**Background**

Households with hard floors and rugs want one robot vacuum cleaner that also mops. Owners complain of a dirty strip along the skirting, damp rugs and hair that must be cut out with tools. Our docking station is already designed; this brief covers the robot.

**Goals**

- Vacuum and mop in one pass, wiping to within 15 mm of a wall on at least one side.
- Cross rugs with a pile of up to 10 mm without wetting them.
- Run for 2.5 hours on a charge, at 0.25 m/s or more.
- Reach 25 kPa of sealed suction.
- Hold 180 ml of dust, 60 ml of clean water and as much waste water between visits to the dock.
- Let the owner remove hair and the wet cloth without tools.

**Constraints**

- Pass under furniture 115 mm high and between chair legs 420 mm apart. Weigh no more than 6.5 kg.
- Cross 12 mm door sills and stop at stairs.
- Keep fingers from fast-turning parts when the owner empties it, as IEC 60335 asks.
- Fit the dock, rear end first. Its two charging pads are 50 mm apart and 68 mm above the floor, and give 16.8 V at 2 A. Its two water couplings are 22 mm apart and 57 mm up. Its suction mouth, 44 x 15 mm, lies under the robot, 68 mm right of centre and 160 mm ahead of the rear face, and draws about 7 kPa.
- 200,000 a year. Parts should cost no more than 220 euros a robot.
- We are a plastics moulder and appliance assembler. Our tools may have straight slides, but no unscrewing or collapsing cores. Assembly is by hand with powered screwdrivers, so modules must be testable before they go in.

**Design reasoning**

**What the floor asks**

I size the drive for the full 6.5 kg, or 64 N. With the castor unloaded, each drive wheel carries 32 N. The hardest moment is a 12 mm sill. For a 70 mm wheel the load's lever is √(35² − 23²) = 26.4 mm, so one wheel needs 0.84 N m for a moment. The other hard cases are a blocked inlet at full suction, a sideways knock on the mop, and wet fabric over a rug.

**Seeing out of a low body**

A lidar turret on the roof sees all round. But the roof is 102 mm up and the turning head is 15 mm tall, so the robot would exceed 115 mm before the turret had a cap. I put the lidar in the nose, looking through a 14 mm slot in the bumper. The robot stays 104 mm high. The price is a view of about 240 degrees, so it must turn to see behind itself.

From front to rear come the castor, battery, brushes between the wheels, mop, and water tanks. The bin sits over the brushes, which keeps the dirt's path short.

**Wiping up to the skirting**

Flat pads are cheaper, but they carry their dirt along. A roller can be wetted and scraped at every turn, so I choose a roller 52 mm across and 256 mm long.

Fixed inside a round body of 183 mm radius, its rear edge lies 100 mm behind the centre. There the body is only 153 mm wide to the side, which leaves 30 mm unwiped. So the whole mop slides out by 45 mm. Its end cap then stands 17.5 mm outside the body, and the pile ends 12 mm from the wall.

The carriage runs on two ground 5 mm steel rods. With about 7 N on them over a 177 mm span, they bend by less than 0.1 mm. A gearmotor with 20 N rated drives a pinion along a rack. The rack is held out by a spring of 7 N and can give 18 mm, so a knock pushes the cap back level with the body.

**Keeping rugs dry**

A crank lifts the mop by 10 mm. That alone would leave wet pile level with the top of a 10 mm rug. A curved shell therefore turns 100 degrees to lie under the roller. The crank gives 0.2 N m over 10 mm, or 20 N, against a hanging weight of about 5.5 N.

At work the mop rests on the floor with that weight. Friction of 0.8 at 26 mm radius takes 0.11 N m of the roller motor's 0.3 N m. The rest is for the scraper.

**Driving wheels**

The wheel motor gives 6 W at 4,700 rpm, or 12 mN m. Three spur stages of 4, 4 and 3.67 make 58.7:1, hence 80 rpm and 0.29 m/s. After tooth losses about 0.5 N m is left; I rate it at 0.45 and allow 1.2 at stall, above the sill's 0.84.

Each motor and its gears sit in a swinging case that can drop the wheel by 27 mm. Two ball bearings lie partly inside the wheel, with centres 9 mm apart. The inner one takes 32 × 11 / 9 = 39 N, which is light for its size.

**Lifting dirt and hair**

Two finned rubber rollers turn against each other. Two motors would need two drivers, so one 20 W motor turns both at 1,200 rpm through idlers. The unit weighs about 3.5 N; at a friction of 1 and 14 mm radius it needs 0.05 N m, against 0.11 rated. It floats on a long pin at its centre of mass and lifts by 7 mm. A snap-on frame frees the rollers by hand. Each side brush clicks into a groove in its motor's shaft, since a screw would call for a screwdriver. The barb reaches 0.35 mm into the groove, on an acetal finger 0.9 mm thick. It takes 11 N to bend that aside, so on a slope of 45 degrees, at a friction of 0.2, a pull of about 17 N frees the brush.

Air goes up a 40 x 14 mm throat into the bin, through a pleated filter to a 30 kPa blower, and out on the left through foam. A grille covers the blower's inlet. A rubber flap in the bin's floor opens to the dock's suction.

**Water**

The two tanks measure 51 x 36 x 43 mm inside and hold about 75 ml each. The dock refills one and drains the other, so they need not be larger. One pump feeds eight nozzles through grooves of equal length. A slotted stainless scraper wrings the roller into a tray, and a second pump empties that.

**Making 200,000**

At this volume the shells, housings and most gears are injection moulded. PC-ABS takes the structural parts, with walls mostly of 2 to 2.4 mm and a 3.5 mm chassis floor. Most gears and sliding parts are acetal or nylon. Draft is mostly 0.6 degrees, and edges where tool halves shut on each other mostly lean 3 to 3.5 degrees. Hooks have a window beside each barb, so they need no slide. Thread-forming screws go into plain bosses, which avoids moulded threads.

Constant sections are cut from extrusions: the mop's tube and shell, and the roller cores, over which the rubber is moulded. Gaskets and flaps are die cut. The cranks stall against a ledge to find their zero, so they are sintered steel.

Cost settles the motors. All ten that drive wheels, brushes and the mop's motions are brushed, and the four small motions use the same type of 16 mm gearmotor.

**Power, leads and hoses**

The pack is 14.4 V and 86 Wh. With every load at its rating it gives 11.1 A, through two 12 A spring contacts a pole. One main board lies above the pack.

Nine leads run to the tail in one harness, down beside the left wheel and round the mop bay. The mop's leads cross a dip in the exhaust duct and hang in slack loops. The clean-water hose is clipped over the middle of the mop's travel, so it is as long with the mop in as out.

**Assembly and service**

Wheel, brush and mop modules are built and run on the bench. They drop into the chassis from above, followed by tanks, pumps, board, lidar and top shell. The bumper comes from the front; the battery and its cover from below. The owner lifts a magnetic lid to reach the bin. A latch frees the mop's end cap and its roller, and three thumb screws free the tray.

**Check against the brief**

- Wiping to 15 mm: met, 12 mm with the end cap against the wall, on the right side only.
- Dry rugs: to be tested. With the mop up, the shell is 7 mm and its end rings 5 mm above wheel level, so they brush a deep pile. If they wet it, the lift must grow by 5 mm.
- Run time: to be tested. 86 Wh at an estimated mean of 32 W gives 2.7 hours; full suction shortens it greatly. Rollers, mop and 5 V modules take about 15 W of that mean before losses; the blower's share must be worked out.
- Speed: met, 0.29 m/s.
- Suction: to be tested. The blower is rated at 30 kPa, before leaks. How far a blocked inlet bends the bin's 2 mm walls is still to be calculated.
- Dust: to be tested. The bin has room for about 220 ml, but only about 60 ml of that lies below its inlet flap. If dust keeps the flap shut, its pipe must be taller.
- Water: met for clean water, about 70 ml usable; to be tested for waste water. There 60 ml, on top of the 2 mm that the dip tube leaves, stands 35.8 mm deep. The float hangs on a short stem with its top at 40.5 mm, and 8 of its 12 mm sink in, so it rises only from 36.5 mm. On a stem 10 mm longer it would stop the pump at about 44 ml. The level at which it trips is to be tested.
- Cleaning without tools: met for rollers, mop and side brushes, which come off with a pull of about 17 N; whether their hubs hold against rug fringes is to be tested.
- Height and width: met, 104 mm high and 373 x 366 mm with the mop in; it turns within 383 mm.
- Mass: met, 5.8 kg.
- Sills: to be tested. The bottom cover clears 12.6 mm, and ramps lead the castor, brushes and tail over. The lifted brush frame clears only 11.6 mm, so it must rise 1 mm more. The side brushes' stalks hang at about 7 mm, and must be raised if they catch.
- Stairs: to be tested, with six floor sensors and a drop switch at each wheel.
- Fingers: open. The grille is to be tested, but with the bin out a finger also fits the 14 mm throat and reaches the rollers. The lid needs a switch that stops them; none is in the model yet.
- Dock: met for positions; sealing is to be tested.
- Cost: not costed. Brushed motors, the common gearmotor type and one motor for both rollers serve it.

The weakest spot is the last wheel stage. At a 1.2 N m stall its tooth carries 78 N over 6 mm, about 55 MPa, above the 45 MPa or so at which damp nylon yields. The current limit must come down to about 0.9 N m, or 41 MPa, still more than the sill's 0.84, and that needs a life test.

design.py (build123d, millimetres) builds the pieces and their assembly, and ends with product, the parts list, where each made piece names the folder of its shop programs. Its other words: bodies: what moves as one, the first standing still; joins: how the copies of a body hold; joints: a tree, each at 0 in the pose drawn; stops: copies that meet at the end of a range; couples: gears, screws, belts and cables; followers: pushed along until they touch; rolls: how it runs on the floor; springs: their two ends; cables: drawn only; order: each copy with the way it comes from, and how far; show: about six seconds of the product at work; along: threaded on before the wire is fixed; limbs: a latch, tab or flap that bends as part of its piece; yearly: how many are made in a year; spec: the ratings, loads, sizes and flows of such a product; drives: what moves each axis. Part 1 of 5:

FILE: design.py
"""Robot vacuum cleaner with an extending roller mop. The front is -y, the robot's right is -x; the mop is out and down."""
from math import acos, asin, atan2, cos, degrees, hypot, pi, radians, sin, sqrt, tan

from build123d import *


# ---------------------------------------------------------------- sizes
SIDES = (1, -1)  # left, right
WALL, THIN, DRAFT = 2.4, 2.0, 0.6
COVE, SHUT_OFF = 0.8, 3.5  # the radius at the root of a rib or boss; the lean of an edge on which a mould shuts
PILOT, CLEAR, BOSS = 2.3, 3.3, 6.4  # for 2.9 thread-forming screws
PILOT_S, CLEAR_S, BOSS_S = 1.75, 2.6, 5.2  # for 2.2 thread-forming screws
PILOT_DEPTH, POST, POST_CORE = 9, 9, 5.2
PRESS, SEAT = 0.06, 0.991  # a moulded hole: smaller than a smooth part that is pressed in; as a share of a knurled pin

# Body
RADIUS, HEIGHT, SEAM_Z, SKIRT_Z = 183, 104, 82, 22.3
FLOOR_Z, FLOOR_TOP, FLOOR_R, FLOOR_TOP_R, SEAT_Z = 15, 18.5, 164, 162.8, 27
RIM_R, DECK_R, DECK_Z, DECK_UNDER, PANEL_R, PANEL_Z, GAP = 167.5, 175, 98.5, 95.5, 166, 102, 0.3
LID_Y, BRONZE_X, TEXTURE_PITCH = -37.5, -47, 3
BUTTON_W, BUTTON_L = 19.5, 21.5
BUTTONS = [(BRONZE_X - BUTTON_W * (k + 0.5), LID_Y - BUTTON_L / 2) for k in (0, 1)]
POST_Z = 87
FLOOR_RIB_Z, FLOOR_RIBS = 24, [(14, 120, 14, 182, 181), (52, 120, 52, 182, 181), (0, 147, 76, 147, 181), (131, 60, 182, 60, 181), (131, 90, 182, 90, 181), (33, -121, 33, -148, 170), (72, -121, 72, -160, 170), (72, -100, 104, -100, 170)]
SHELL_POSTS, NOSE_POSTS = [(s * 104, 122) for s in SIDES], [(s * 93.5, -65) for s in SIDES]  # screwed from under the lid, and from below
LID_FULCRUM, LID_RELIEF, DECK_RELIEF = 141, 1, 1.4  # a push on the lid's rear edge tilts its front edge up to be gripped
MAGNETS, MAGNET_D = [(s * 45, LID_FULCRUM - 12) for s in SIDES], 10
PANEL_PEGS, BRONZE_PEGS = [(0, -140), (130, -70)], [(-70, -130), (-135, -66)]
VENTS, VENT_W, VENT_Z = (2.5, 4.5, 6.5, 8.5), 4.3, (62, 93)  # degrees behind the left seam

# Bumper, lidar and camera
BUMPER_Y, BUMPER_TRAVEL, BUMPER_END = -4, 4, -5.5
SLOT_Z, SLOT_END, SLOT_POST = (78.5, 92.5), -30, 61
STRIP_Z, STRIP_END = (20, 28), -23
STRIP_SCREWS = [s * a for s in SIDES for a in (17, 38, 60)]  # degrees from the nose
STRIP_SCREW_R, GUIDE_PEG, BUMPER_SWAY = 177.6, (174.3, -23), 2
NOSE_FEET, SIDE_FEET = (8, -175), (174.2, -14)  # the bumper rides on them
SIDE_WINDOW = (-48.5, -25.5, 45.5, 66.5)
CAMERA_Z, CAMERA_Y, LENS_X = 52, -176.5, 26
CAMERA_FEET, CAMERA_FOOT_Z = [(s * 27, -150) for s in SIDES], 41
BUMPER_SPRING, SPRING_SEAT_Y, SPRING_PAD_Y = (66, 32), -151, -168
BUMPER_SPRING_D, BUMPER_WIRE = 6.4, 0.5
FLAG, FLAG_TIP_Y = (84, 35), -150
LIDAR, LIDAR_DECK_Z, LIDAR_FLANGE_Z = (0, -137), 77, 68
LIDAR_SCREWS = [(s * 14, -154) for s in SIDES]
DECK_POSTS, DECK_POST_Z, DECK_PADS, DECK_SINK = [(s * 54, -147) for s in SIDES], 71, [(s * 129.5, -77.5) for s in SIDES], 1.2
V_WALL = [(-171, -28), (-22, -116), (22, -116), (171, -28)]

# Wheel modules
WHEEL_D, WHEEL_Y, CASE_X, ARM, DROP = 70, -6, 141, 70, 23
AXLE_Z, PIVOT_Y = WHEEL_D / 2, WHEEL_Y - ARM
PINION, SHIFT = 12, 0.35
STAGES = ((0.5, 48), (0.6, 48), (0.7, 44))  # module and wheel teeth, from the motor on: 58.7 to 1
SPAN = [m * (PINION + z) / 2 for m, z in STAGES]
GEAR_B_X, GEAR_A_X, MOTOR_X = SPAN[2], SPAN[2] + SPAN[1], sum(SPAN)
LOW_GEAR, HIGH_GEAR, CASE_DEPTH, GEAR_PIN = (2.4, 8.4), (9, 13.3), 13.7, 2.5
GEAR_PIN_Z, ANCHOR_PIN, IDLER_HUB_TOP = (-0.6, 15.4), 3, 7.1
CASE_SCREWS, MOTOR_SCREW = [(-20, 0), (38, 16), (38, -16)], 8.5
SPRING_EAR, EAR_R, SPRING_X, SPRING_ANCHOR_Y = (60, 26), 4.5, 148.9, 7
WHEEL_SPRING_D, WHEEL_WIRE, WELL_TOP, WELL_WALL, WELL_CORNER = 9.4, 1.2, 74, 2.2, 4
WELL_FEET = [(109.3, 17), (114, -81), (166.2, -10)]
DROP_SWITCH, SWITCH_HOLES, SWITCH_T, SWITCH_STROKE = (133.6, -53.9, 58.6), [(s * 3.25, 4.7) for s in SIDES], 5.8, 2
WHEEL_MOTOR, PLUG_SLOT, SPRING_WINDOW = (24.4, 30.8, 8, 6.2), (107.5, -53.5), (144.6, 156, -12, 4)  # a 370 can, its boss and its encoder
CASTOR_Y, CASTOR_TRAIL, CASTOR_D, CASTOR_ROOF = -143, 6, 18, 27
TAIL_CASTORS, TAIL_AXLE_Z, TAIL_SKID = [(s * 36, 147) for s in SIDES], 7, (118.5, 140.7, 3)

# Side brushes
SIDE_BRUSH, SIDE_BRUSH_TURN = (122, -110), {1: 14, -1: 2}
SIDE_HUB_Z, STALK, STALK_OFFSET, STALK_DROOP, TUFT_ROOT = (14.3, 18.5), 22.5, 12.5, 14, 14
SIDE_MOTOR_EARS, SIDE_MOTOR_Z, SIDE_NOSE_Z = [(11, 16.5), (11, -16.5)], 30, 20.5

# Brush unit
ROLLER_D, ROLLERS_Y, ROLLER_X, ROLLER_SQUARE, ROLLER_CORE = 28, (-36, -6), (-92, 77), 5, 15
ROLLER_Z, NIP_Y = ROLLER_D / 2, sum(ROLLERS_Y) / 2
HOUSING_X, HOUSING_Y, HOUSING_Z = (-96, 83), (-53.5, 11.5), (7, 32)
THROAT = (-46, -6, NIP_Y - 7, NIP_Y + 7)
BRUSH_GUIDES, BRUSH_CATCHES = [(-103, NIP_Y), (74, 15)], ((-62, 30), (-35, 30))  # catches at the front and at the rear
SKID_X, SKID_Y, SKID_T, SKID_TOP = 77, (-72, -53.8), 2.4, 17.5
GUIDE_BOSS_Z, GUIDE_BUSH_TOP, GUIDE_WAIST, GUIDE_PIN_L = 33, 25, 20, 28
KING_PIN, KING_PIN_Z, KING_BOSS_TOP, TOWER_Z = (28, -25.5), (31, 79), 39.5, (47.5, 76)  # at the unit's centre of mass, beside its hook
IDLER, IDLER_MODULE = 22, STAGES[2][0]
IDLER_SPAN = IDLER * IDLER_MODULE
IDLER_Z = ROLLER_Z + sqrt(IDLER_SPAN**2 - (NIP_Y - IDLER_SPAN / 2 - ROLLERS_Y[0]) ** 2)
IDLERS = [(NIP_Y - IDLER_SPAN / 2, IDLER_Z), (NIP_Y + IDLER_SPAN / 2, IDLER_Z)]
REDUCER_ANGLE, BRUSH_MOTOR_ANGLE = 110, 120
BRUSH_CASE_SCREWS, BRUSH_COVER_SCREWS = [(-46, 30), (4, 30)], [(-21, 10), (-52, 39), (-21, 55)]

# Gearmotors and lifts
GEARMOTOR, GEARBOX_SCREW, GEARMOTOR_SCREW, SHAFT_FIT = 16, -6, -42, (3.04, 1.02)  # a screw under the gearbox and one at the tail; a slip fit on its 3 mm shaft, whose flat drives, kept on by retaining compound
CRANK_R, CRANK_REST, CRANK_PIN, CRANK_TIP, HOOK_SCREWS, HOOK_RISE, LIFT_HOOK_W = 10, -30, 4, 2.8, (15.8, 20.6), 13.5, 11.4
CRANK_DOWN, LIFT_FLOAT = -12, 1.7  # at work a crank lies on its stop, and the rollers press on the floor with their weight
BRUSH_LIFT_MOTOR, BRUSH_LIFT, BRUSH_CRANK = (21, -47, 55.5), 7, 42
MOP_LIFT_MOTOR, MOP_LIFT, MOP_CRANK = (-24, 68, 81.5), 10, 60
DRIVE_MODULE, DRIVE_PINION, SECTOR = 0.8, 22, 80

# Bin and blower
WELL_DECK, BIN, BIN_Z = (41, 43.2), (-95, 17, -34, 29.5), (44.6, 94)
WELL_POSTS = [(-108, -5), (-101, 25), (30, 26), (92, 24)]
PORT, CHIMNEY, CHIMNEY_TOP = (-88, -48, 10.5, 24.5), (-90, -46, 17.5, 32.7), 25  # the way out to the dock is as wide as the throat
BIN_MAGNETS, BIN_HOOK_X, BIN_LUG_Z, BIN_KEY = [(-72, -18), (-22, 16)], -39, 84, (-18, 3.4)
BLOWER_D, BLOWER_X, BLOWER_AXIS, BLOWER_RING_X = 48, (24, 80), (3, 69.5), 57.6
DUCT_Y, DUCT_WALL, DUCT_R, MUFFLER, MUFFLER_X = (-24.6, 4.6, 32.3), 1.5, 179.8, (5, 30.5, 58.2, 93.5, 1), (168, 176)
DUCT_POST, DUCT_POST_Z, DUCT_CORNERS = (146, 42), 80, (2.8, 1)  # the radii of its outer corners, and of its hollows

# Mop
MOP_D, MOP_Y, MOP_X, MOP_SLIDE = 52, 74, (-188.5, 67.5), 45
MOP_Z = MOP_D / 2
CAP_X, CAP_CENTRE, CAP_SIZE, CAP_R, CAP_TILT, CAP_DEPTH, CAP_BACK = -200.5, (69.5, 38.6), (56, 52), 10, 19, 5, 7
LATCH, LATCH_SIZE = (13.5, 8.4), (15, 19)
LATCH_TRAVEL, LATCH_SPRING_D, LATCH_WIRE, LATCH_SPRING_L, CAP_PINS = 2.2, 2.8, 0.3, 10, [(-12, 14), (-18, -16)]
CAP_PEGS, LUG_CORE = [(-21, 10.5), (-1, 19.5)], (-22.2, 16.4)  # the third hole only cores out the deep lug
HOOD_X, HOOD_Y, HOOD_Z, HOOD_LIP, HUMP_END = (CAP_X + CAP_BACK, 68), (40.5, 115), (20, 58), 43, -140
COVER_R, COVER_ARC, COVER_TURN = (27, 29), (114, 216), 100
CORE_D, CORE_BORE, KEY_R = 38, 35, 15.6
END_PLATE_X, MOP_MOTOR_X, END_SCREWS = 73.5, 20, [(45.4, 53), (110, 53), (110.6, 27)]
TRAY_SCREWS, TRAY_Z, SCRAPER_Y, SCRAPER_T = [(x, 109.5) for x in (-165, -60, 40)], 12, 98, 0.5
WATER_BAR, WATER_INLET, ELBOW_Z, SUMP = (-177, 60, 88, 99), (37, 86.3), 69.5, (57.5, 106.3)
NOZZLE_D, NOZZLE_PITCH, NOZZLE_MIDDLE, GROOVE, GROOVE_ROWS = 0.8, 31, -61.5, 1.2, (83.7, 86.3, 88.9, 91.5)
NOZZLES = [(NOZZLE_MIDDLE + NOZZLE_PITCH * (k - 3.5), GROOVE_ROWS[3]) for k in range(8)]
MOP_GUIDES, MOP_GUIDE_TOP, MOP_PIN, MOP_BUSH_Z = [(-16, 109), (-100, 109)], 80, 5, (32, 60.4)  # the first is round, and lies with the hook at the centre of mass
CARRIAGE_X, CARRIAGE_Z, CARRIAGE_TUBE = (-116, -4), (71, 73.5), 8
RODS_Y, ROD_Z, ROD_D, ROD_X = (45, 109), 85.5, 5, (-132, 53)
ROD_KEEPERS = [(x, y) for x in (ROD_X[0] - 1.1, ROD_X[1] + 1.4) for y in RODS_Y]
SLIDE_MOTOR, MOP_GIVE, RACK_EYE = (-86, 60, 81.5), 18, (-65, -55)
RACK_SPRING_D, RACK_WIRE, RACK_SPRING_L = 7.6, 0.8, 40
BAY_Y, BAY_END, BAY_TOP, BAY_ROOF = (34.4, 119.4), 129.5, 92, 3.2
FRAME_POSTS, HOSE_NOTCH = [(132.4, 76), (-108, 31.5), (0, 122)], (59, 106, 101, 126)

# Water, supply, sensors and boards
TANKS, TANK_SIZE, TANK_Z, TANK_FEET = [(s * 34, 143) for s in SIDES], (56, 41), (SEAT_Z, 72.5), [(-33, -10), (33, 10)]
TANK_PORTS, SPIGOT, SPIGOT_BORE, SPIGOT_L = [(-16, 0), (10, 0)], 4, 2.4, 5  # for hose of 3 x 5
TANK_NECK, NECK_D, NECK_BORE, NECK_TOP, TANK_VENT, HOSE_CLIP = (-3, 9), 16, 12.5, 88, (19, -11), (23, 3)
PUMPS, PUMP_D, PUMP_Z, PUMP_L, PUMP_PORT = [(s * 87.5, 138) for s in SIDES], 24, 24, 50, 6
DOCK_FEET, DOCK_Z, VALVES, CONTACTS, RECEIVER_Z = [(s * 26, 170) for s in SIDES], 44, (11, 57), (25, 68), 72
VALVE_Y, VALVE_ELBOW = 184.6, 11.6
POCKET, POCKET_ROOF, BATTERY_LEAD, CONTACT_BLOCK = (-70.2, 70.2, -119.6, -61.4), 55, (48, -88), 14
BOARD_SIZE, BOARD_AT, BOARD_T = (160, 56), (0, -88, 63), 1.6
BOARD_HOLES, BOARD_PASS = [(x, y) for x in (-63, 0, 63) for y in ((-23, 8) if x else (-23,))], 12  # the battery's XT30 plug, 10.2 x 5.2, passes
KEY_BOARD, KEY_BOARD_AT, KEY_BOARD_HOLES = (-22, 30, -9, 8), (BRONZE_X - BUTTON_W, LID_Y - BUTTON_L / 2, 86.4), [(0, -4), (25, 3)]
KEY_SOCKET, KEY_HEIGHT = (-18.3, -0.5), 5
SOCKETS = {  # on the main board: series, x, y, and the way that it faces if it lies flat
    "battery": ("XT30", 51.5, 11.6, None), "thermistor": ("GH", -21, 3, None), "computer": ("GH", -49.6, 14.5, None), "blower": ("VH", 69, 22.8, None), "brush": ("XH", 55.2, 23, None), "dock": ("XA", 46.2, 23, None), "pumps": ("PH", 34.5, 22.5, None), "roller": ("PH", 18.3, 22.5, None),
    "slide": ("GH", 3, 23.5, None), "mop lift": ("GH", -9.6, 23.5, None), "cover": ("GH", -22.2, 23.5, None), "brush lift": ("GH", -34.8, 23.5, None), "rear sensors": ("GH", -48.6, 23.5, None), "buttons": ("GH", -61.7, 23.5, None),
    "left wheel": ("PH", 74.6, -4.5, 0), "left brush": ("PH", 74.6, -20, 0), "right wheel": ("PH", -74.6, -4.5, 180), "right brush": ("PH", -74.6, -20, 180),
    "lidar": ("GH", 20, -24.6, -90), "camera": ("GH", 31, -24.6, -90), "speaker": ("GH", 40.5, -24.6, -90), "left sensors": ("GH", 52.2, -24.6, -90), "right sensors": ("GH", -51.3, -24.6, -90),
}
CLIFFS = [(s * x, y, 90 + s * (turn - 90)) for s in SIDES for x, y, turn in ((41, -157.7, 0), (134, -90, 180), (111.5, 133, -40))]  # ahead of the castor, ahead of a wheel, at the tail
CLIFF_LUG, CLIFF_Z = 12.5, 20.5
WALL_SENSOR, WALL_SENSOR_TURN, WALL_SENSOR_LUG, SENSOR_PEG = (-168, -37), 12.5, -14, 8
SPEAKER, CARPET_SENSOR = (88, -86), (-88, -86)
COMPUTER, COMPUTER_SIZE, COMPUTER_HOLES = (-138, 6, 80), 40, [(16, -16), (-16, 16)]
COMPUTER_SCREWS = [(COMPUTER[0] + x, COMPUTER[1] + y) for x, y in COMPUTER_HOLES]
COVER_SCREWS = [(s * x, y) for s in SIDES for x, y in ((26, -128), (83.5, -69.5))]
SPREADER, SPREADER_Z, SPREADER_PEGS, SPREADER_HOLE, PAD = (-59, 38, -106, -64, 3), (59.6, 61.6), [(-53, -101), (33, -69)], 3.4, (-50, 28, -100, -70)


# ---------------------------------------------------------------- sketches and features
def polar(r, angle, at=(0, 0)):
    return at[0] + r * cos(radians(angle)), at[1] + r * sin(radians(angle))


def bearing_to(a, b):
    return degrees(atan2(b[1] - a[1], b[0] - a[0]))


def filled(wire):
    """The face within a closed line, looking up."""
    face = Face(wire)
    return face if face.normal_at().Z > 0 else -face


def outline(points, r=0):
    """A polygon; r, or a point's third figure, rounds its corners."""
    face = filled(Wire.make_polygon([p[:2] for p in points]))
    for p in points:
        if radius := p[2] if len(p) > 2 else r:
            face = face.fillet_2d(radius, [face.vertices().sort_by_distance((p[0], p[1], 0))[0]])
    return face


def rect(x0, x1, y0, y1, r=0, grow=0):
    x0, x1, y0, y1 = min(x0, x1) - grow, max(x0, x1) + grow, min(y0, y1) - grow, max(y0, y1) + grow
    return outline([(x0, y0), (x1, y0), (x1, y1), (x0, y1)], r)


def oblong(w, h, at=(0, 0), r=0):
    return rect(at[0] - w / 2, at[0] + w / 2, at[1] - h / 2, at[1] + h / 2, r)


def disc(d, at=(0, 0)):
    return Face(Wire.make_circle(d / 2, Plane((at[0], at[1], 0))))


def square(across):
    return oblong(across, across)


def hexagon(across):
    return outline([polar(across / sqrt(3), 60 * k) for k in range(6)])


def flatted(d, flat):
    """A round with one flat, at that distance from its centre."""
    return (disc(d) & rect(-d, flat, -d, d)).face()


def hull(*circles):
    """The outline drawn tight round circles (x, y, r), given anticlockwise."""
    ways = [degrees(atan2(b[1] - a[1], b[0] - a[0]) - acos((a[2] - b[2]) / hypot(b[0] - a[0], b[1] - a[1]))) for a, b in zip(circles, circles[1:] + circles[:1])]
    edges = []
    for k, (c, after) in enumerate(zip(circles, circles[1:] + circles[:1])):
        turn = (ways[k] - ways[k - 1]) % 360
        edges += [Edge.make_three_point_arc(*(polar(c[2], ways[k] - f * turn, c) for f in (1, 0.5, 0))), Edge.make_line(polar(c[2], ways[k], c), polar(after[2], ways[k], after))]
    return filled(Wire(edges))


def band(r0, r1, a0, a1):
    """A piece of a ring, between two radii and two angles."""
    arcs = [Edge.make_three_point_arc(*(polar(r, a) for a in (a0, (a0 + a1) / 2, a1))) for r in (r0, r1)]
    return filled(Wire([*arcs, *(Edge.make_line(polar(r0, a), polar(r1, a)) for a in (a0, a1))]))


def teeth(module, count, shift=0.0):
    """Involute teeth of 20 degrees, thinned for 0.16 modules of backlash; the first points along x."""
    pitch = module * count / 2
    base, root, tip = pitch * cos(radians(20)), pitch - (1.25 - shift) * module, pitch + (1 + shift) * module
    involute = lambda r: tan(acos(base / r)) - acos(base / r)
    half = lambda r: degrees((pi / 2 - 0.08 + 2 * shift * tan(radians(20))) / count + involute(pitch) - involute(max(r, base)))
    radii, edges = (root, (root + tip) / 2, tip), []
    for a in (360 * k / count for k in range(count)):
        up, down = [polar(r, a - half(r)) for r in radii], [polar(r, a + half(r)) for r in radii]
        edges += [Edge.make_three_point_arc(*up), Edge.make_line(up[2], down[2]), Edge.make_three_point_arc(*down), Edge.make_line(down[0], polar(root, a + 360 / count - half(root)))]
    return filled(Wire(edges))


def prism(sketch, z0, z1, draft=DRAFT):
    """The sketch extruded from z0 to z1; it narrows on the way by the draft."""
    solid = Solid.extrude(sketch.face().moved(Pos(0, 0, z0)), (0, 0, z1 - z0))
    sides = [f for f in solid.faces() if abs(f.normal_at().Z) < 0.5]
    return solid.draft(sides, Plane((0, 0, z0), z_dir=(0, 0, z1 - z0)), draft) if draft else solid


def block(x0, x1, y0, y1, z0, z1, r=0):
    return prism(rect(x0, x1, y0, y1, r), z0, z1, 0)


def rounded(solid, z, r):
    """The solid with the rim of its end at z rounded."""
    return solid.fillet(r, solid.edges().filter_by_position(Axis.Z, z - 0.01, z + 0.01))


def rooted(solid, z, r=COVE):
    """A wall, rib or boss from where it leaves a floor at z, with a cove round its root."""
    floor = block(-300, 300, -300, 300, z, z - 20 if solid.center().Z > z else z + 20)
    both = (floor + solid).solid()
    face = both.faces().filter_by_position(Axis.Z, z - 0.01, z + 0.01).sort_by(SortBy.AREA)[-1]
    return (both.fillet(r, face.inner_wires()[0].edges()) - floor).solid()


def coved(body, walls, r):
    """The body and the walls that stand in it, with a cove wherever they meet."""
    both = (body + walls).solid()
    return both.fillet(r, new_edges(body, *walls, combined=both))


def rod(d, z0, z1, at=(0, 0), draft=0):
    return prism(disc(d, at), z0, z1, draft)


def rib(a, b, root, z0, z1, draft=DRAFT):
    """A straight wall from a to b, root thick at z0."""
    across = degrees(atan2(b[1] - a[1], b[0] - a[0])) + 90
    return prism(outline([polar(way * root / 2, across, p) for p, way in ((a, -1), (b, -1), (b, 1), (a, 1))]), z0, z1, draft)


def turned(profile, at=(0, 0), start=0, sweep=360):
    """The profile (radius, z) revolved about an upright axis."""
    return Pos(*at) * Rot(0, 0, start) * Solid.revolve(Plane.XZ * outline(profile), sweep, Axis.Z)


def along_x(sketch, x0, x1, draft=0):
    """A sketch of (y, z) extruded along x."""
    return Plane.YZ * prism(sketch, x0, x1, draft)


def along_y(sketch, y0, y1, draft=0):
    """A sketch of (x, z) extruded along y."""
    return Plane.XZ * prism(sketch, -y0, -y1, draft)


def boss(at, top, root, d=BOSS):
    return rod(d, top, root, at, -DRAFT)


def pilot(at, top, way=-1, d=PILOT, depth=PILOT_DEPTH):
    return rod(d + 0.06, top, top + way * depth, at, 0.5)


def bore(d, z0, z1, at=(0, 0)):
    """A running hole, d wide where its two core pins meet."""
    return rod(d, (z0 + z1) / 2, z0, at, -0.5) + rod(d, (z0 + z1) / 2, z1, at, -0.5)


def slotted(d, at, dx, dy):
    """A hole that is drawn out a little, so that it leaves the distance to its mate free."""
    return hull((at[0] - dx, at[1] - dy, d / 2), (at[0] + dx, at[1] + dy, d / 2))


def bearing_seat(mouth, floor, at=(0, 0)):
    """For a ball bearing of 13: a lead-in, then a seat that tightens by its draft."""
    way = 1 if floor > mouth else -1
    return turned([(0, mouth), (6.8, mouth), (6.5, mouth + way * 0.4), (6.458, floor), (0, floor)], at)


def cup(at, floor, mouth):
    """The outside and the inside of a well in which a screw's head sinks."""
    return rod(10.4, floor, mouth - 1, at, -DRAFT), [rod(6.8, floor + THIN, mouth, at, -DRAFT), rod(CLEAR, floor, floor + THIN, at)]


def cut(*features):
    add(features, mode=Mode.SUBTRACT)


def mirrored(piece, plane=Plane.YZ):
    with BuildPart() as part:
        mirror(piece, about=plane)
    return part.part


def spot(place, *point):
    """Where a point of a placed piece lies."""
    return tuple((place * Pos(*point)).position)


# ---------------------------------------------------------------- chassis and covers
def wheel_well(side=1, inset=0, rear=32.6):
    """The plan of a wheel housing. Its walls stay full round the pivot's pin, and run square into the mop bay's."""
    r, hollow = WELL_CORNER - inset, WELL_WALL / 2 + inset
    tail, pivot = r if rear < BAY_Y[0] else 0, 0 if inset else hollow
    corners = [(114, rear, 1, -1, tail), (114, -42, 1, -1, hollow), (101, -42, 1, -1, r), (101, -75, 1, 1, r), (122.2, -75, 1, 1, pivot),
               (122.2, -85, 1, 1, r), (146, -85, -1, 1, r), (146, -73.5, -1, 1, pivot), (161.5, -73.5, -1, 1, r + 1), (161.5, rear, -1, -1, tail)]
    return outline([(side * (x + dx * inset), y + dy * inset, radius) for x, y, dx, dy, radius in corners])


def side_motor_place(side):
    return Pos(side * SIDE_BRUSH[0], SIDE_BRUSH[1]) * Rot(0, 0, 90 + 90 * side)


def cliff_place(at):
    return Pos(*at[:2]) * Rot(0, 0, at[2])


WALL_SENSOR_PLACE = Pos(*WALL_SENSOR) * Rot(0, 0, WALL_SENSOR_TURN)
BOARD_SCREWS = [(BOARD_AT[0] + x, BOARD_AT[1] + y) for x, y in BOARD_HOLES]
TAIL_SCREWS = [(x + dx, y) for x, y in TAIL_CASTORS for dx in (-11, 11)]
FLAG_LUGS = [(s * FLAG[0], FLAG_TIP_Y + 11) for s in SIDES]
CHASSIS_POSTS = [*((p, POST_Z) for p in SHELL_POSTS + FRAME_POSTS), *((p, DECK_POST_Z) for p in DECK_POSTS), *((p, WELL_DECK[0]) for p in WELL_POSTS), *((p, CAMERA_FOOT_Z) for p in CAMERA_FEET), *((p, DOCK_Z) for p in DOCK_FEET), (DUCT_POST, DUCT_POST_Z)]


def chassis_underside():
    """All that lies below the chassis: under its dished floor, in the battery pocket, the castor's well and the cores of the posts."""
    dish = lambda r, start: turned([(0, 0), (250, 0), (250, SKIRT_Z), (r, SKIRT_Z), (FLOOR_R, FLOOR_Z), (0, FLOOR_Z)], start=start, sweep=180)
    return [dish(RADIUS, 0), dish(171, 180), rounded(prism(rect(*POCKET, 2), FLOOR_Z, POCKET_ROOF), POCKET_ROOF, WALL / 2), rounded(rod(36, FLOOR_Z, CASTOR_ROOF, (0, CASTOR_Y), DRAFT), CASTOR_ROOF, WALL / 2),
            *(turned([(0, FLOOR_Z), (25, FLOOR_Z), (15.5, SIDE_NOSE_Z), (0, SIDE_NOSE_Z)], (s * SIDE_BRUSH[0], SIDE_BRUSH[1])) for s in SIDES),
            *(rod(POST_CORE, top - PILOT_DEPTH - THIN, FLOOR_Z - 1, p, -DRAFT) for p, top in CHASSIS_POSTS),
            *(rod(6.8, POST_Z - THIN, FLOOR_Z - 1, p, -DRAFT) for p in NOSE_POSTS), *(pilot(p, FLOOR_Z, 1, depth=8.3) for p in COVER_SCREWS + TAIL_SCREWS)]


def skid_slots():
    return [rect(s * SKID_X - 2.1, s * SKID_X + 2.1, SKID_Y[0] - 1, SKID_Y[1], 1) for s in SIDES]


def chassis_openings():
    """The ways through the floor for the mop, wheels, brushes, emptying port and sensors."""
    up = lambda sketch, top: prism(sketch, FLOOR_Z - 1, top, -DRAFT)
    brush_bay = outline([(-98.5, -57), (81, -57), (81, -58.4), (99.4, -58.4), (99.4, -40), (101.6, -40), (101.6, 15), (80, 15), (80, 21), (68, 21), (68, 15), (-102.5, 15), (-102.5, -15), (-109, -15), (-109, -27), (-102.5, -27), (-102.5, -41.6), (-98.5, -41.6)])
    brush_bay += [*skid_slots(), *(rect(x - 7, x + 7, y, y + way * 4.2) for x, y, way in frame_catches())]
    return [prism(rect(-200, BAY_END - 1.5, BAY_Y[0] + 1.5, BAY_Y[1] - 1.5, 1.2), FLOOR_Z - 1, BAY_TOP + 1, -0.5), up(brush_bay, SEAT_Z), up(rect(*CHIMNEY, 2), CHIMNEY_TOP + 0.1),
            *(up(wheel_well(s, THIN + 0.2, BAY_Y[0] + 0.6), SEAT_Z + 1) for s in SIDES), *(up(disc(9.6, (s * SIDE_BRUSH[0], SIDE_BRUSH[1])), SEAT_Z) for s in SIDES),
            *(cliff_place(p) * up(oblong(16.4, 8.4), SEAT_Z) for p in CLIFFS), up(disc(13, CARPET_SENSOR), FLOOR_TOP + 1)]


def vents(end, draft):
    """The exhaust slots, which narrow from the seam to their ends in the chassis and in the top shell."""
    return [Rot(0, 0, a) * prism(rect(178, 185, -VENT_W / 2, VENT_W / 2), SEAM_Z, end, draft) for a in VENTS]


def make_chassis():
    """The tub that carries every module. Only the rear wall, its seam and the mop opening are seen."""
    root, knee = FLOOR_Z + 1, (FLOOR_TOP_R, FLOOR_TOP, 6)
    small = [*((spot(cliff_place(p), CLIFF_LUG, 0)[:2], SEAT_Z) for p in CLIFFS), (spot(WALL_SENSOR_PLACE, 0, WALL_SENSOR_LUG)[:2], SEAT_Z + 4), *((p, SEAT_Z + 2) for p in FLAG_LUGS)]
    pegs = [(spot(WALL_SENSOR_PLACE, 0, WALL_SENSOR_LUG + SENSOR_PEG)[:2], SEAT_Z + 4), *(((x, y - SENSOR_PEG), SEAT_Z + 2) for x, y in FLAG_LUGS)]
    large = [*(((s * x, y), SEAT_Z) for s in SIDES for x, y in WELL_FEET), *((spot(side_motor_place(s), *p)[:2], SIDE_MOTOR_Z) for s in SIDES for p in SIDE_MOTOR_EARS), *(((x + dx, y + dy), SEAT_Z) for x, y in TANKS for dx, dy in TANK_FEET)]
    with BuildPart() as part:
        # Behind the seam: a dished floor with the rear wall, its two end ribs and the mop bay, whose walls rise on inside the top shell
        tub = turned([(0, FLOOR_Z), (FLOOR_R, FLOOR_Z), (RADIUS, SKIRT_Z), (RADIUS - 0.55, SEAM_Z), (RADIUS - 2.55, SEAM_Z), (RADIUS - 3.1, 24.3, 4), knee, (0, FLOOR_TOP)], sweep=180)
        within = turned([(0, root), (FLOOR_R, root), (181.6, SKIRT_Z + 1), (181.6, SEAM_Z), (0, SEAM_Z)], sweep=180)
        bay = prism(rect(-200, BAY_END + 1.5, BAY_Y[0] - 1.5, BAY_Y[1] + 1.5, 4.2), FLOOR_Z - 1, BAY_TOP, 0.5)
        ends = [prism(rect(x, s * 190, -3, 2.9), FLOOR_Z, BAY_TOP, 0.5) for s, x in zip(SIDES, (166, -164.5))]  # on the left, the leads to the tail pass inside it
        add([coved(tub, [wall & within for wall in (bay, *ends)], WALL / 2), bay & turned([(0, SEAM_Z), (178.5, SEAM_Z), (178.3, BAY_TOP), (0, BAY_TOP)])])
        # Ahead of it: the floor with a flange
        add(turned([(0, FLOOR_Z), (FLOOR_R, FLOOR_Z), (171, SKIRT_Z), (172.5, SKIRT_Z), (172.5, SKIRT_Z + WALL), (169.5, SKIRT_Z + WALL), knee, (0, FLOOR_TOP)], start=180, sweep=180))
        cut(*(prism(rect(s * 162.5, s * 190, -3, 0.1), SKIRT_Z + WALL, SEAM_Z + 1, -0.5) for s in SIDES))
        # Tongues that carry and guide the bumper, and hold it down when the robot is lifted by it
        add(block(-30, 30, -RADIUS, -168, SKIRT_Z, SKIRT_Z + WALL) & rod(2 * 180.4, 0, SEAT_Z))
        add([block(s * 169, s * 176.7, GUIDE_PEG[1] - 4.5, SIDE_FEET[1] + BUMPER_TRAVEL + 3, SKIRT_Z, SKIRT_Z + WALL) for s in SIDES])
        # Battery pocket, castor well, wheel coamings, emptying chimney and the ledge of the bin well
        for plan, roof in ((rect(*POCKET, 2 + WALL, WALL), POCKET_ROOF + WALL), (disc(36 + 2 * WALL, (0, CASTOR_Y)), CASTOR_ROOF + WALL)):
            add(rooted(rounded(prism(plan, root, roof), roof, 1.5 * WALL), FLOOR_TOP, WALL / 2))
        add(rooted(boss((0, CASTOR_Y), 42, CASTOR_ROOF + 1, 10), CASTOR_ROOF + WALL, WALL / 2))
        add([rooted(prism(wheel_well(s, 0, BAY_Y[0]), SEAT_Z, root, -DRAFT), FLOOR_TOP) for s in SIDES])
        add([turned([(0, root), (28.4, root), (16.2, SIDE_NOSE_Z + 2.6), (0, SIDE_NOSE_Z + 2.6)], (s * SIDE_BRUSH[0], SIDE_BRUSH[1])) & rod(341, 0, SEAT_Z) for s in SIDES])
        add([prism(rect(*CHIMNEY[:3], BAY_Y[0] - 2.4, 2, 2.4), root, CHIMNEY_TOP), rooted(rib((-43, 18.6), (52, 18.6), 2.6, root, WELL_DECK[0]), FLOOR_TOP)])
        # Ribs that stiffen the floor
        add([rooted(rib((s * x0, y0), (s * x1, y1), 1.6, FLOOR_RIB_Z, root, -1), FLOOR_TOP) & rod(2 * reach, 0, SEAT_Z) for s in SIDES for x0, y0, x1, y1, reach in FLOOR_RIBS])
        # Sockets for the pumps, speaker and carpet sensor; seats for the bumper springs
        sockets = [*((p, PUMP_D + 2.6, PUMP_Z, 46) for p in PUMPS), (SPEAKER, 20, FLOOR_TOP, 24), (CARPET_SENSOR, 16, FLOOR_TOP, 26)]
        add([rooted(rod(d + 2 * THIN, top, root, p, -DRAFT), FLOOR_TOP) for p, d, floor, top in sockets])
        cut(*(rod(d, floor, top, p, -0.5) for p, d, floor, top in sockets), *(rod(PUMP_D - 1, PUMP_Z, FLOOR_TOP, p, DRAFT) & turned([(0, FLOOR_TOP), (FLOOR_TOP_R, FLOOR_TOP), (180, 24.3), (0, 24.3)]) for p in PUMPS))
        for s in SIDES:
            x, z = s * BUMPER_SPRING[0], BUMPER_SPRING[1]
            add([prism(rect(x - 5, x + 5, SPRING_SEAT_Y + 0.07, SPRING_SEAT_Y + 2.6), z + 5, root, -DRAFT), rib((x, SPRING_SEAT_Y + 1), (x, SPRING_SEAT_Y + 9), THIN, root, z + 2), along_y(disc(5, (x, z)), SPRING_SEAT_Y + 1, SPRING_SEAT_Y - 3.5, 3)])
        # Posts and bosses
        posts = [*(boss(p, top, root, POST) for p, top in CHASSIS_POSTS), *(boss(p, top, root) for p, top in large), *(boss(p, POST_Z, root, 10.4) for p in NOSE_POSTS), *(boss(p, 25, root) for p in COVER_SCREWS + TAIL_SCREWS)]
        add([*(rooted(post, FLOOR_TOP) for post in posts), *(boss(p, top, root, BOSS_S) for p, top in small + pegs), *(rooted(boss(p, BOARD_AT[2], POCKET_ROOF + 1), POCKET_ROOF + WALL) for p in BOARD_SCREWS)])
        add([*(rod(3, POCKET_ROOF + 1, SPREADER_Z[1] + 0.4, p, 1) for p in SPREADER_PEGS), *(rib((SPREADER[0], y), (SPREADER[1], y), 1.6, SPREADER_Z[0], POCKET_ROOF + 1, 0) for _, y in SPREADER_PEGS)])
        cut(*chassis_underside())
        cut(*chassis_openings())
        cut(*(pilot(p, top) for p, top in CHASSIS_POSTS), *(pilot(p, top, depth=8.3) for p, top in large), *(pilot(p, top, d=PILOT_S, depth=6) for p, top in small), *(pilot(p, BOARD_AT[2], depth=7) for p in BOARD_SCREWS))
        cut(*(rod(2.2, top, top - 2.6, p, 0.5) for p, top in pegs), *(rod(CLEAR, POST_Z - THIN, POST_Z, p) for p in NOSE_POSTS))
        # Skids that lead a sill under the tail castors
        y0, y1, tip = TAIL_SKID
        add([along_x(outline([(y0, FLOOR_Z), (y1 - 1.5, tip), (y1 - 0.2, tip), (y1, FLOOR_Z)]), x - 2, x + 2) & prism(rect(x - 1.3, x + 1.3, y0 - 5, y1 + 5), FLOOR_Z, tip, 1) for x, y in TAIL_CASTORS])
        # Castor stem, battery contacts, speaker grille, and the notches for the bumper's pegs, whose slopes turn a knock from the side into travel
        cut(rod(5 * SEAT, CASTOR_ROOF, 42, (0, CASTOR_Y)), prism(oblong(CONTACT_BLOCK + 0.3, CONTACT_BLOCK + 0.3, BATTERY_LEAD, 0.5), POCKET_ROOF, POCKET_ROOF + WALL, -DRAFT), *(rod(2.5, FLOOR_Z, FLOOR_TOP, polar(5, 60 * k, SPEAKER)) for k in range(6)))
        x, y = GUIDE_PEG
        notch = [(x - 0.75, y - 1.6), (x + 6, y - 1.6), (x + 6, y + BUMPER_TRAVEL + 1.6), (x - BUMPER_SWAY - 1.6, y + BUMPER_TRAVEL + 1.6), (x - BUMPER_SWAY - 1.6, y + 1.8)]
        cut(*(prism(outline([(s * u, v) for u, v in notch]), SKIRT_Z, SKIRT_Z + WALL, 0) for s in SIDES))
        # Notches in the walls: exhaust vents, dock plate, hoses and leads
        cut(*vents(VENT_Z[0], 1), prism(rect(-36, 36, 175.5, 190), DOCK_Z, SEAM_Z + 1, -1))
        cut(*(prism(rect(x0, x1, y - 3, y + 3), z, BAY_TOP + 1, -1) for x0, x1, y, z in ((76, 101, BAY_Y[0], 75), (36, 98, BAY_Y[1], 70))))
        cut(*(rod(11.4, POST_Z, BAY_TOP + 1, p, -DRAFT) for p in SHELL_POSTS + FRAME_POSTS))
    return part.part


def make_bottom_cover():
    """Closes the battery pocket; its bevel goes on from the chassis's ramp"""
    z = FLOOR_Z - WALL
    with BuildPart() as part:
        add(prism(outline([(-103, -58.5), (-103, -110), (-95, -126), (-101, -170), (101, -170), (95, -126), (103, -110), (103, -58.5)]), FLOOR_Z, z, 2))
        add(turned([(0, z), (FLOOR_R - 4.5, z), (FLOOR_R - 1, FLOOR_Z - 0.4), (FLOOR_R - 1, FLOOR_Z), (0, FLOOR_Z)]), mode=Mode.INTERSECT)
        add([rib((x, -112), (x, -69), 1.6, FLOOR_Z - 1, FLOOR_Z + 1) for x in (-50, 0, 50)])
        through = lambda sketch: prism(sketch, z, FLOOR_Z, 0)
        cut(through(disc(37, (0, CASTOR_Y))), through(rect(-14, 14, -170, CASTOR_Y)), through(disc(13, CARPET_SENSOR)), *(through(disc(58, (s * SIDE_BRUSH[0], SIDE_BRUSH[1]))) for s in SIDES))
        cut(*(through(rect(x - 8, x + 8, -170, y + 4, 1)) for x, y, _ in CLIFFS[::3]), *map(through, skid_slots()), *(through(rect(x - 7, x + 7, y, y - 4.2)) for x, y, way in frame_catches() if way < 0))
        cut(*(through(disc(2.5, polar(5, 60 * k, SPEAKER))) for k in range(6)), *(through(disc(CLEAR, p)) for p in COVER_SCREWS))
    return part.part


KEY_BOARD_SCREWS = [(KEY_BOARD_AT[0] + x, KEY_BOARD_AT[1] + y) for x, y in KEY_BOARD_HOLES]
BUTTON_PEG, BUTTON_ROOT = -BUTTON_L / 2 - 12, -BUTTON_L / 2 - 8.5


def top_shell_room():
    """The inside of the rear rim, short of the walls that close its ends."""
    room = turned([(0, SEAM_Z), (RADIUS - WALL, SEAM_Z), (RADIUS - WALL - 0.2, 98.8), (177.8, HEIGHT - WALL), (RIM_R + WALL, HEIGHT - WALL), (RIM_R + WALL - 0.1, DECK_UNDER), (0, DECK_UNDER)], sweep=180)
    return room - [prism(rect(s * 163.5, s * 190, -1, WALL), SEAM_Z, HEIGHT, -DRAFT) for s in SIDES]


def tilt_relief(depth):
    """A wedge from the lid's fulcrum to its rear edge."""
    wedge = outline([(LID_FULCRUM, DECK_Z), (PANEL_R + 1, DECK_Z + depth), (PANEL_R + 1, DECK_Z)])
    return along_x(wedge, -PANEL_R, PANEL_R) & rod(2 * PANEL_R + 1, 0, HEIGHT)


def make_top_shell():
    """The rear rim with the deck under the panels, and the wall behind the lidar slot."""
    under, wells = DECK_UNDER, [cup(p, POST_Z, DECK_Z) for p in SHELL_POSTS]
    with BuildPart() as part:
        add(turned([(0, SEAM_Z), (RADIUS, SEAM_Z), (RADIUS - 0.2, 100), (179, HEIGHT), (RIM_R + 0.1, HEIGHT), (RIM_R, DECK_Z), (0, DECK_Z)], sweep=180))
        cut(top_shell_room())
        add(turned([(0, under), (DECK_R, under), (DECK_R, DECK_Z), (0, DECK_Z)], start=180, sweep=180))
        cut(*(prism(rect(s * 160, s * 190, -0.1, 0.1), DECK_Z, HEIGHT + 1, -3) for s in SIDES))
        # Wall behind the lidar
        add([rib(a, b, 2.2, under + 1, LIDAR_DECK_Z) for a, b in zip(V_WALL, V_WALL[1:])])
        add([rod(2.2, under + 1, LIDAR_DECK_Z, p, DRAFT) for p in V_WALL[1:3]])
        add([prism(oblong(1.8, 4, p), under + 1 if hypot(*p) < RIM_R else HEIGHT - 2, ROD_Z - 1.5) for p in ROD_KEEPERS])  # they keep the mop's rods in
        # Screw wells, magnet cups and the button board's bosses
        add([*(w[0] for w in wells), *(rod(MAGNET_D + 5, under - 1.8, under + 1, p, -DRAFT) for p in MAGNETS), *(boss(p, KEY_BOARD_AT[2] + BOARD_T, under + 1, BOSS_S) for p in KEY_BOARD_SCREWS)])
        cut(*(f for w in wells for f in w[1]), *(rod(MAGNET_D + 3.6, DECK_Z - 1.1, DECK_Z, p) for p in MAGNETS), *(rod(MAGNET_D + 0.1, DECK_Z - 3.1, DECK_Z, p) for p in MAGNETS))
        add([boss(p, POST_Z, under + 1) for p in NOSE_POSTS])
        cut(*(pilot(p, KEY_BOARD_AT[2] + BOARD_T, 1, PILOT_S, 7) for p in KEY_BOARD_SCREWS), *(pilot(p, POST_Z, 1) for p in NOSE_POSTS))
        # Room for the keys' stroke and for the lid's tilt; the exhaust vents
        cut(block(BRONZE_X - 2 * BUTTON_W, BRONZE_X, LID_Y - BUTTON_L + 2, LID_Y, DECK_Z - 1, DECK_Z, 0.4), tilt_relief(-DECK_RELIEF), *vents(VENT_Z[1], SHUT_OFF))
        # Bin opening; holes for the tanks' bungs, the panels' pegs and the buttons
        cut(*(rod(21, under, DECK_Z, p) for p in on_tanks(TANK_NECK)))
        cut(prism(rect(*BIN, 5, 1) + bin_key(0.8), under, DECK_Z, 0), prism(rect(BIN_HOOK_X - 5, BIN_HOOK_X + 5, *BIN[2:], 1, 3), under, DECK_Z, 0), *(rod(3.2, under, DECK_Z, p) for p in PANEL_PEGS + BRONZE_PEGS))
        cut(*(block(x - 4.5, x + 4.5, y + BUTTON_ROOT, y + 3, under, DECK_Z, 0.4) for x, y in BUTTONS), *(rod(2.6, under, DECK_Z, (x, y + BUTTON_PEG)) for x, y in BUTTONS))
    return part.part


def panel(area, pegs=()):
    """Features of a top panel: the part of the round top within area, hollow below, with a rim and pegs."""
    x0, x1, y0, y1 = area
    add(turned([(0, DECK_Z), (PANEL_R, DECK_Z), (PANEL_R - 0.05, PANEL_Z - 0.8), (PANEL_R - 0.8, PANEL_Z), (0, PANEL_Z)]) & prism(rect(*area), DECK_Z, PANEL_Z, 1))
    cut(prism(disc(2 * PANEL_R - 2 * WALL) & rect(x0, x1, y0, y1, grow=-WALL), DECK_Z, PANEL_Z - WALL, 0))
    for p in pegs:
        add(rod(3, PANEL_Z - WALL, DECK_Z - WALL, p, 1))


PANEL_GATE_X = -110


def gate_relief():
    """Room in the lid's rim for the vestige of the button panel's gate"""
    return prism(oblong(9, 1.8, (PANEL_GATE_X, LID_Y)), DECK_Z, DECK_Z + 2, 3)


def make_lid():
    with BuildPart() as part:
        panel((-200, 200, LID_Y + GAP / 2, 200))
        add([rod(MAGNET_D + 3.2, PANEL_Z - WALL, DECK_Z - 0.9, p) for p in MAGNETS])
        add(prism(rect(-PANEL_R, PANEL_R, LID_FULCRUM - WALL / 2, LID_FULCRUM), PANEL_Z - WALL, DECK_Z) & rod(2 * PANEL_R - WALL, 0, HEIGHT))  # the rib on which it tilts
        cut(*(rod(MAGNET_D + 0.1, PANEL_Z - WALL, DECK_Z - 1, p) for p in MAGNETS), tilt_relief(LID_RELIEF), gate_relief())
        # Fine diagonal ribbing; the weave across it is etched in the tool
        groove = along_x(outline([(-0.9, PANEL_Z + 0.1), (0, PANEL_Z - 0.25), (0.9, PANEL_Z + 0.1)]), -180, 180)
        cut(*(Rot(0, 0, 45) * Pos(0, TEXTURE_PITCH * k + 1) * groove for k in range(-47, 55)))
    return part.part


def make_front_panel():
    with BuildPart() as part:
        panel((BRONZE_X + GAP / 2, 200, -200, LID_Y - GAP / 2), PANEL_PEGS)
    return part.part


def make_button_panel():
    with BuildPart() as part:
        panel((-200, BRONZE_X - GAP / 2, -200, LID_Y - GAP / 2), BRONZE_PEGS)
        cut(prism(rect(BRONZE_X - 2 * BUTTON_W - GAP / 2, 0, LID_Y - BUTTON_L - GAP / 2, 0), DECK_Z, PANEL_Z, 0))
    return part.part


def make_button():
    """A key on a springy tongue, which is pegged to the deck under the bronze panel."""
    with BuildPart() as part:
        add(prism(oblong(BUTTON_W - GAP, BUTTON_L - GAP, r=0.6), DECK_Z + 0.9, PANEL_Z, 0))
        add([block(-4, 4, BUTTON_PEG - 3, -BUTTON_L / 2 + 2, DECK_Z, DECK_Z + 1), rod(2.5, DECK_Z, DECK_Z - WALL, (0, BUTTON_PEG)), rod(3.4, DECK_Z + 1, KEY_BOARD_AT[2] + BOARD_T + KEY_HEIGHT + 0.25, draft=1)])
    return part.part


def make_lidar_deck():
    """The floor of the lidar slot."""
    under, wells = LIDAR_DECK_Z - WALL, [cup(p, DECK_POST_Z, LIDAR_DECK_Z) for p in DECK_POSTS]
    with BuildPart() as part:
        add(prism(disc(2 * 174) & outline([(-190, -200), (190, -200), *((x * 190 / 171 if abs(x) > 100 else x, y + (14 if abs(x) > 100 else 3)) for x, y in V_WALL[::-1])]) & rect(-200, 200, -200, -24), under, LIDAR_DECK_Z, 0))
        add([*(w[0] for w in wells), *(boss(p, LIDAR_FLANGE_Z, under + 1) for p in LIDAR_SCREWS)])
        # Two sunk screws hold its sides on the wheel housings
        add([rod(9, WELL_TOP, under, p) for p in DECK_PADS])
        cut(*(rod(CLEAR, WELL_TOP, LIDAR_DECK_Z, p) + rod(6.4, LIDAR_DECK_Z - DECK_SINK, LIDAR_DECK_Z, p) for p in DECK_PADS), *(rod(11.6, under, LIDAR_DECK_Z, p) for p in NOSE_POSTS))
        cut(*(f for w in wells for f in w[1]), *(pilot(p, LIDAR_FLANGE_Z, 1) for p in LIDAR_SCREWS), rod(35, under, LIDAR_DECK_Z, LIDAR))
        cut(*(Rot(0, 0, s * degrees(asin(SLOT_POST / 180))) * block(-11, 11, -180, -168, under, LIDAR_DECK_Z, 3) for s in SIDES))
    return part.part


# ---------------------------------------------------------------- bumper
BUMPER_CENTRE = (0, BUMPER_Y)
STRIP_SCREW_AT = [polar(STRIP_SCREW_R, a - 90, BUMPER_CENTRE) for a in STRIP_SCREWS]
STRIP_BOSS_TOP = 34


def under_rim():
    """All that lies below the bumper's rim, which thins toward its ends."""
    return along_x(outline([(-250, 0), (250, 0), (250, HEIGHT - WALL + 2.5), (-250, HEIGHT - WALL - 2.5)]), -250, 250)


def bumper_room(grow=0):
    """The inside of the bumper."""
    r = RADIUS - 2.8 + grow
    room = (turned([(0, 10), (r + 0.1, 10), (r - 0.7, 95.6, 3), (171.4, HEIGHT + 1), (0, HEIGHT + 1)], BUMPER_CENTRE) & under_rim()).solid()
    return room.fillet(2, room.faces().sort_by(Axis.Z)[-1].edges())


def bumper_front():
    """All that lies ahead of the bumper's ends."""
    return prism(rect(-250, 250, -250, BUMPER_END), STRIP_Z[0] - 10, HEIGHT + 1, 1)


def strip_notch():
    """The room for the strip, along the bumper's lower edge."""
    return along_x(outline([(-250, 10), (STRIP_END + 0.6, 10), (STRIP_END - 0.5, STRIP_Z[1], 4), (-250, STRIP_Z[1])]), -250, 250)

def camera_recess(grow=0):
    """The funnel that leads from the bumper's round face to the flat camera window."""
    def frame(w, z0, z1, r, depth):
        corners = [(w - r, z1 - r), (r - w, z1 - r), (r - w, z0 + r), (w - r, z0 + r)]
        point = lambda p: (p[0], depth(p[0]), p[1])
        arcs = [[polar(r, 90 * k + a, c) for a in (0, 45, 90)] for k, c in enumerate(corners)]
        edges = []
        for k, arc in enumerate(arcs):
            a, b = arc[2], arcs[(k + 1) % 4][0]
            bowed = k % 2 == 0 and depth(0) != depth(w)
            edges += [Edge.make_three_point_arc(*map(point, arc)), Edge.make_three_point_arc(point(a), point((0, a[1])), point(b)) if bowed else Edge.make_line(point(a), point(b))]
        return Wire(edges)
    face = lambda x: BUMPER_Y - sqrt((RADIUS + 0.3) ** 2 - x * x)
    return Solid.make_loft([frame(39.4 + BUMPER_SWAY + grow, CAMERA_Z - 16 - grow, CAMERA_Z + 16 + grow, 6 + grow, lambda x: CAMERA_Y - (0.5 if grow else -0.5)), frame(45.5 + grow, 30.5 - grow, 73.5 + grow, 9 + grow, face), frame(46.5 + grow, 30 - grow, 74 + grow, 9 + grow, lambda x: -192)], ruled=True)


def bumper_windows():
    """The lidar slot, parted by its two posts, and the wall sensor's window; all widen outward."""
    z0, z1 = SLOT_Z
    slot = turned([(177, z0 + 0.5), (181.8, z0), (184, z0 - 1), (184, z1 + 1), (181.8, z1), (177, z1 - 0.5)], BUMPER_CENTRE, 180, 180)
    end = outline([(-200, z0 - 3), (SLOT_END - 16, z0 - 3), (SLOT_END, z0 + 0.6, 4), (SLOT_END, z1 - 0.6, 4), (SLOT_END - 16, z1 + 3), (-200, z1 + 3)])
    ends = [along_x(end, s * 181, s * 170, 6) + along_x(end, s * 181, s * 186, -6) for s in SIDES]
    reach = block(-171, 171, -200, -40, z0 - 2, z1 + 2) + ends
    nose = BUMPER_Y - sqrt(181**2 - SLOT_POST**2)
    posts = [prism(hull((s * SLOT_POST, nose, 1), (s * SLOT_POST, nose + 9, 1.4)), z0 - 3, z1 + 3, 0) for s in SIDES]
    return [*((slot & reach) - posts).solids(), along_x(rect(*SIDE_WINDOW, 5), -181, -171, 3) + along_x(rect(*SIDE_WINDOW, 5), -181, -186, -3)]


def make_bumper():
    with BuildPart() as part:
        add(turned([(0, 21.5), (RADIUS, 21.5), (RADIUS - 0.7, 97), (177, HEIGHT), (169.1, HEIGHT), (169, DECK_Z), (0, DECK_Z)], BUMPER_CENTRE))
        cut(bumper_room())
        add(bumper_front(), mode=Mode.INTERSECT)
        inside = bumper_room(1.2)
        add(camera_recess(2.2) & inside)
        # Bosses for the strip, pads for the springs and flags for the sensors
        for s in SIDES:
            x, z = s * BUMPER_SPRING[0], BUMPER_SPRING[1]
            cross = lambda span: oblong(span, 1.6, (x, z)) + oblong(1.6, span, (x, z))
            add([along_y(cross(7.4), SPRING_PAD_Y, -180, -1) & inside, along_y(cross(4.8), SPRING_PAD_Y, SPRING_PAD_Y + 3.5, 3), along_y(oblong(1.6, 6, (s * FLAG[0], FLAG[1])), FLAG_TIP_Y, -170, -1) & inside])
        # A fin under and over each post of the slot; the upper one stops on the top shell's deck
        add([along_y(rect(s * SLOT_POST - 0.9, s * SLOT_POST + 0.9, *z), -sqrt(DECK_R**2 - (SLOT_POST - 0.9) ** 2) - BUMPER_TRAVEL, -180, -1) & inside for s in SIDES for z in ((SLOT_Z[0] - 8, SLOT_Z[0] - 0.5), (SLOT_Z[1] + 0.5, 100))])
        cut(strip_notch())
        add([boss(p, STRIP_Z[0] + THIN, STRIP_BOSS_TOP, BOSS_S) for p in STRIP_SCREW_AT])
        add([rib(p, polar(181.4, a - 90, BUMPER_CENTRE), 3, STRIP_BOSS_TOP, STRIP_Z[1]) for p, a in zip(STRIP_SCREW_AT, STRIP_SCREWS)])
        # Feet that slide on the chassis's tongues
        sole = SKIRT_Z + WALL + 0.1
        add([prism(rect(s * NOSE_FEET[0] - 1, s * NOSE_FEET[0] + 1, -190, NOSE_FEET[1]), STRIP_BOSS_TOP, sole, 1) & rod(2 * 180.7, 0, HEIGHT, BUMPER_CENTRE) for s in SIDES])
        add([prism(rect(s * SIDE_FEET[0], s * 181.4, SIDE_FEET[1] - 1, SIDE_FEET[1] + 1), STRIP_BOSS_TOP, sole, 1) for s in SIDES])
        cut(*(pilot(p, STRIP_Z[0] + THIN, 1, PILOT_S) for p in STRIP_SCREW_AT))
        cut(camera_recess(), *bumper_windows())
    return part.part


def make_bumper_strip():
    """The band along the bumper's lower edge; its flange hooks under the chassis."""
    z0, z1 = STRIP_Z
    with BuildPart() as part:
        add(turned([(173, z0), (182, z0), (183.8, z0 + 2.4), (183.7, z1 - 0.6), (183.1, z1), (181.1, z1), (181, z0 + THIN, COVE), (173, z0 + THIN)], BUMPER_CENTRE, 180, 180))
        add(along_x(outline([(-200, 10), (STRIP_END - 0.2, 10), (STRIP_END - 0.7, z1, 4), (-200, z1)]), -190, 190), mode=Mode.INTERSECT)
        for s in SIDES:
            add([block(s * 172, s * 179, GUIDE_PEG[1] - 5, GUIDE_PEG[1] + 5, z0, z0 + THIN), rod(3, z0 + THIN, SKIRT_Z + WALL + 0.3, (s * GUIDE_PEG[0], GUIDE_PEG[1]))])
        cut(*(rod(CLEAR_S, z0, z0 + THIN, p) for p in STRIP_SCREW_AT))
    return part.part


FRONT_PLACE = Plane((0, CAMERA_Y, CAMERA_Z), (1, 0, 0), (0, -1, 0)).location  # z points out of the nose
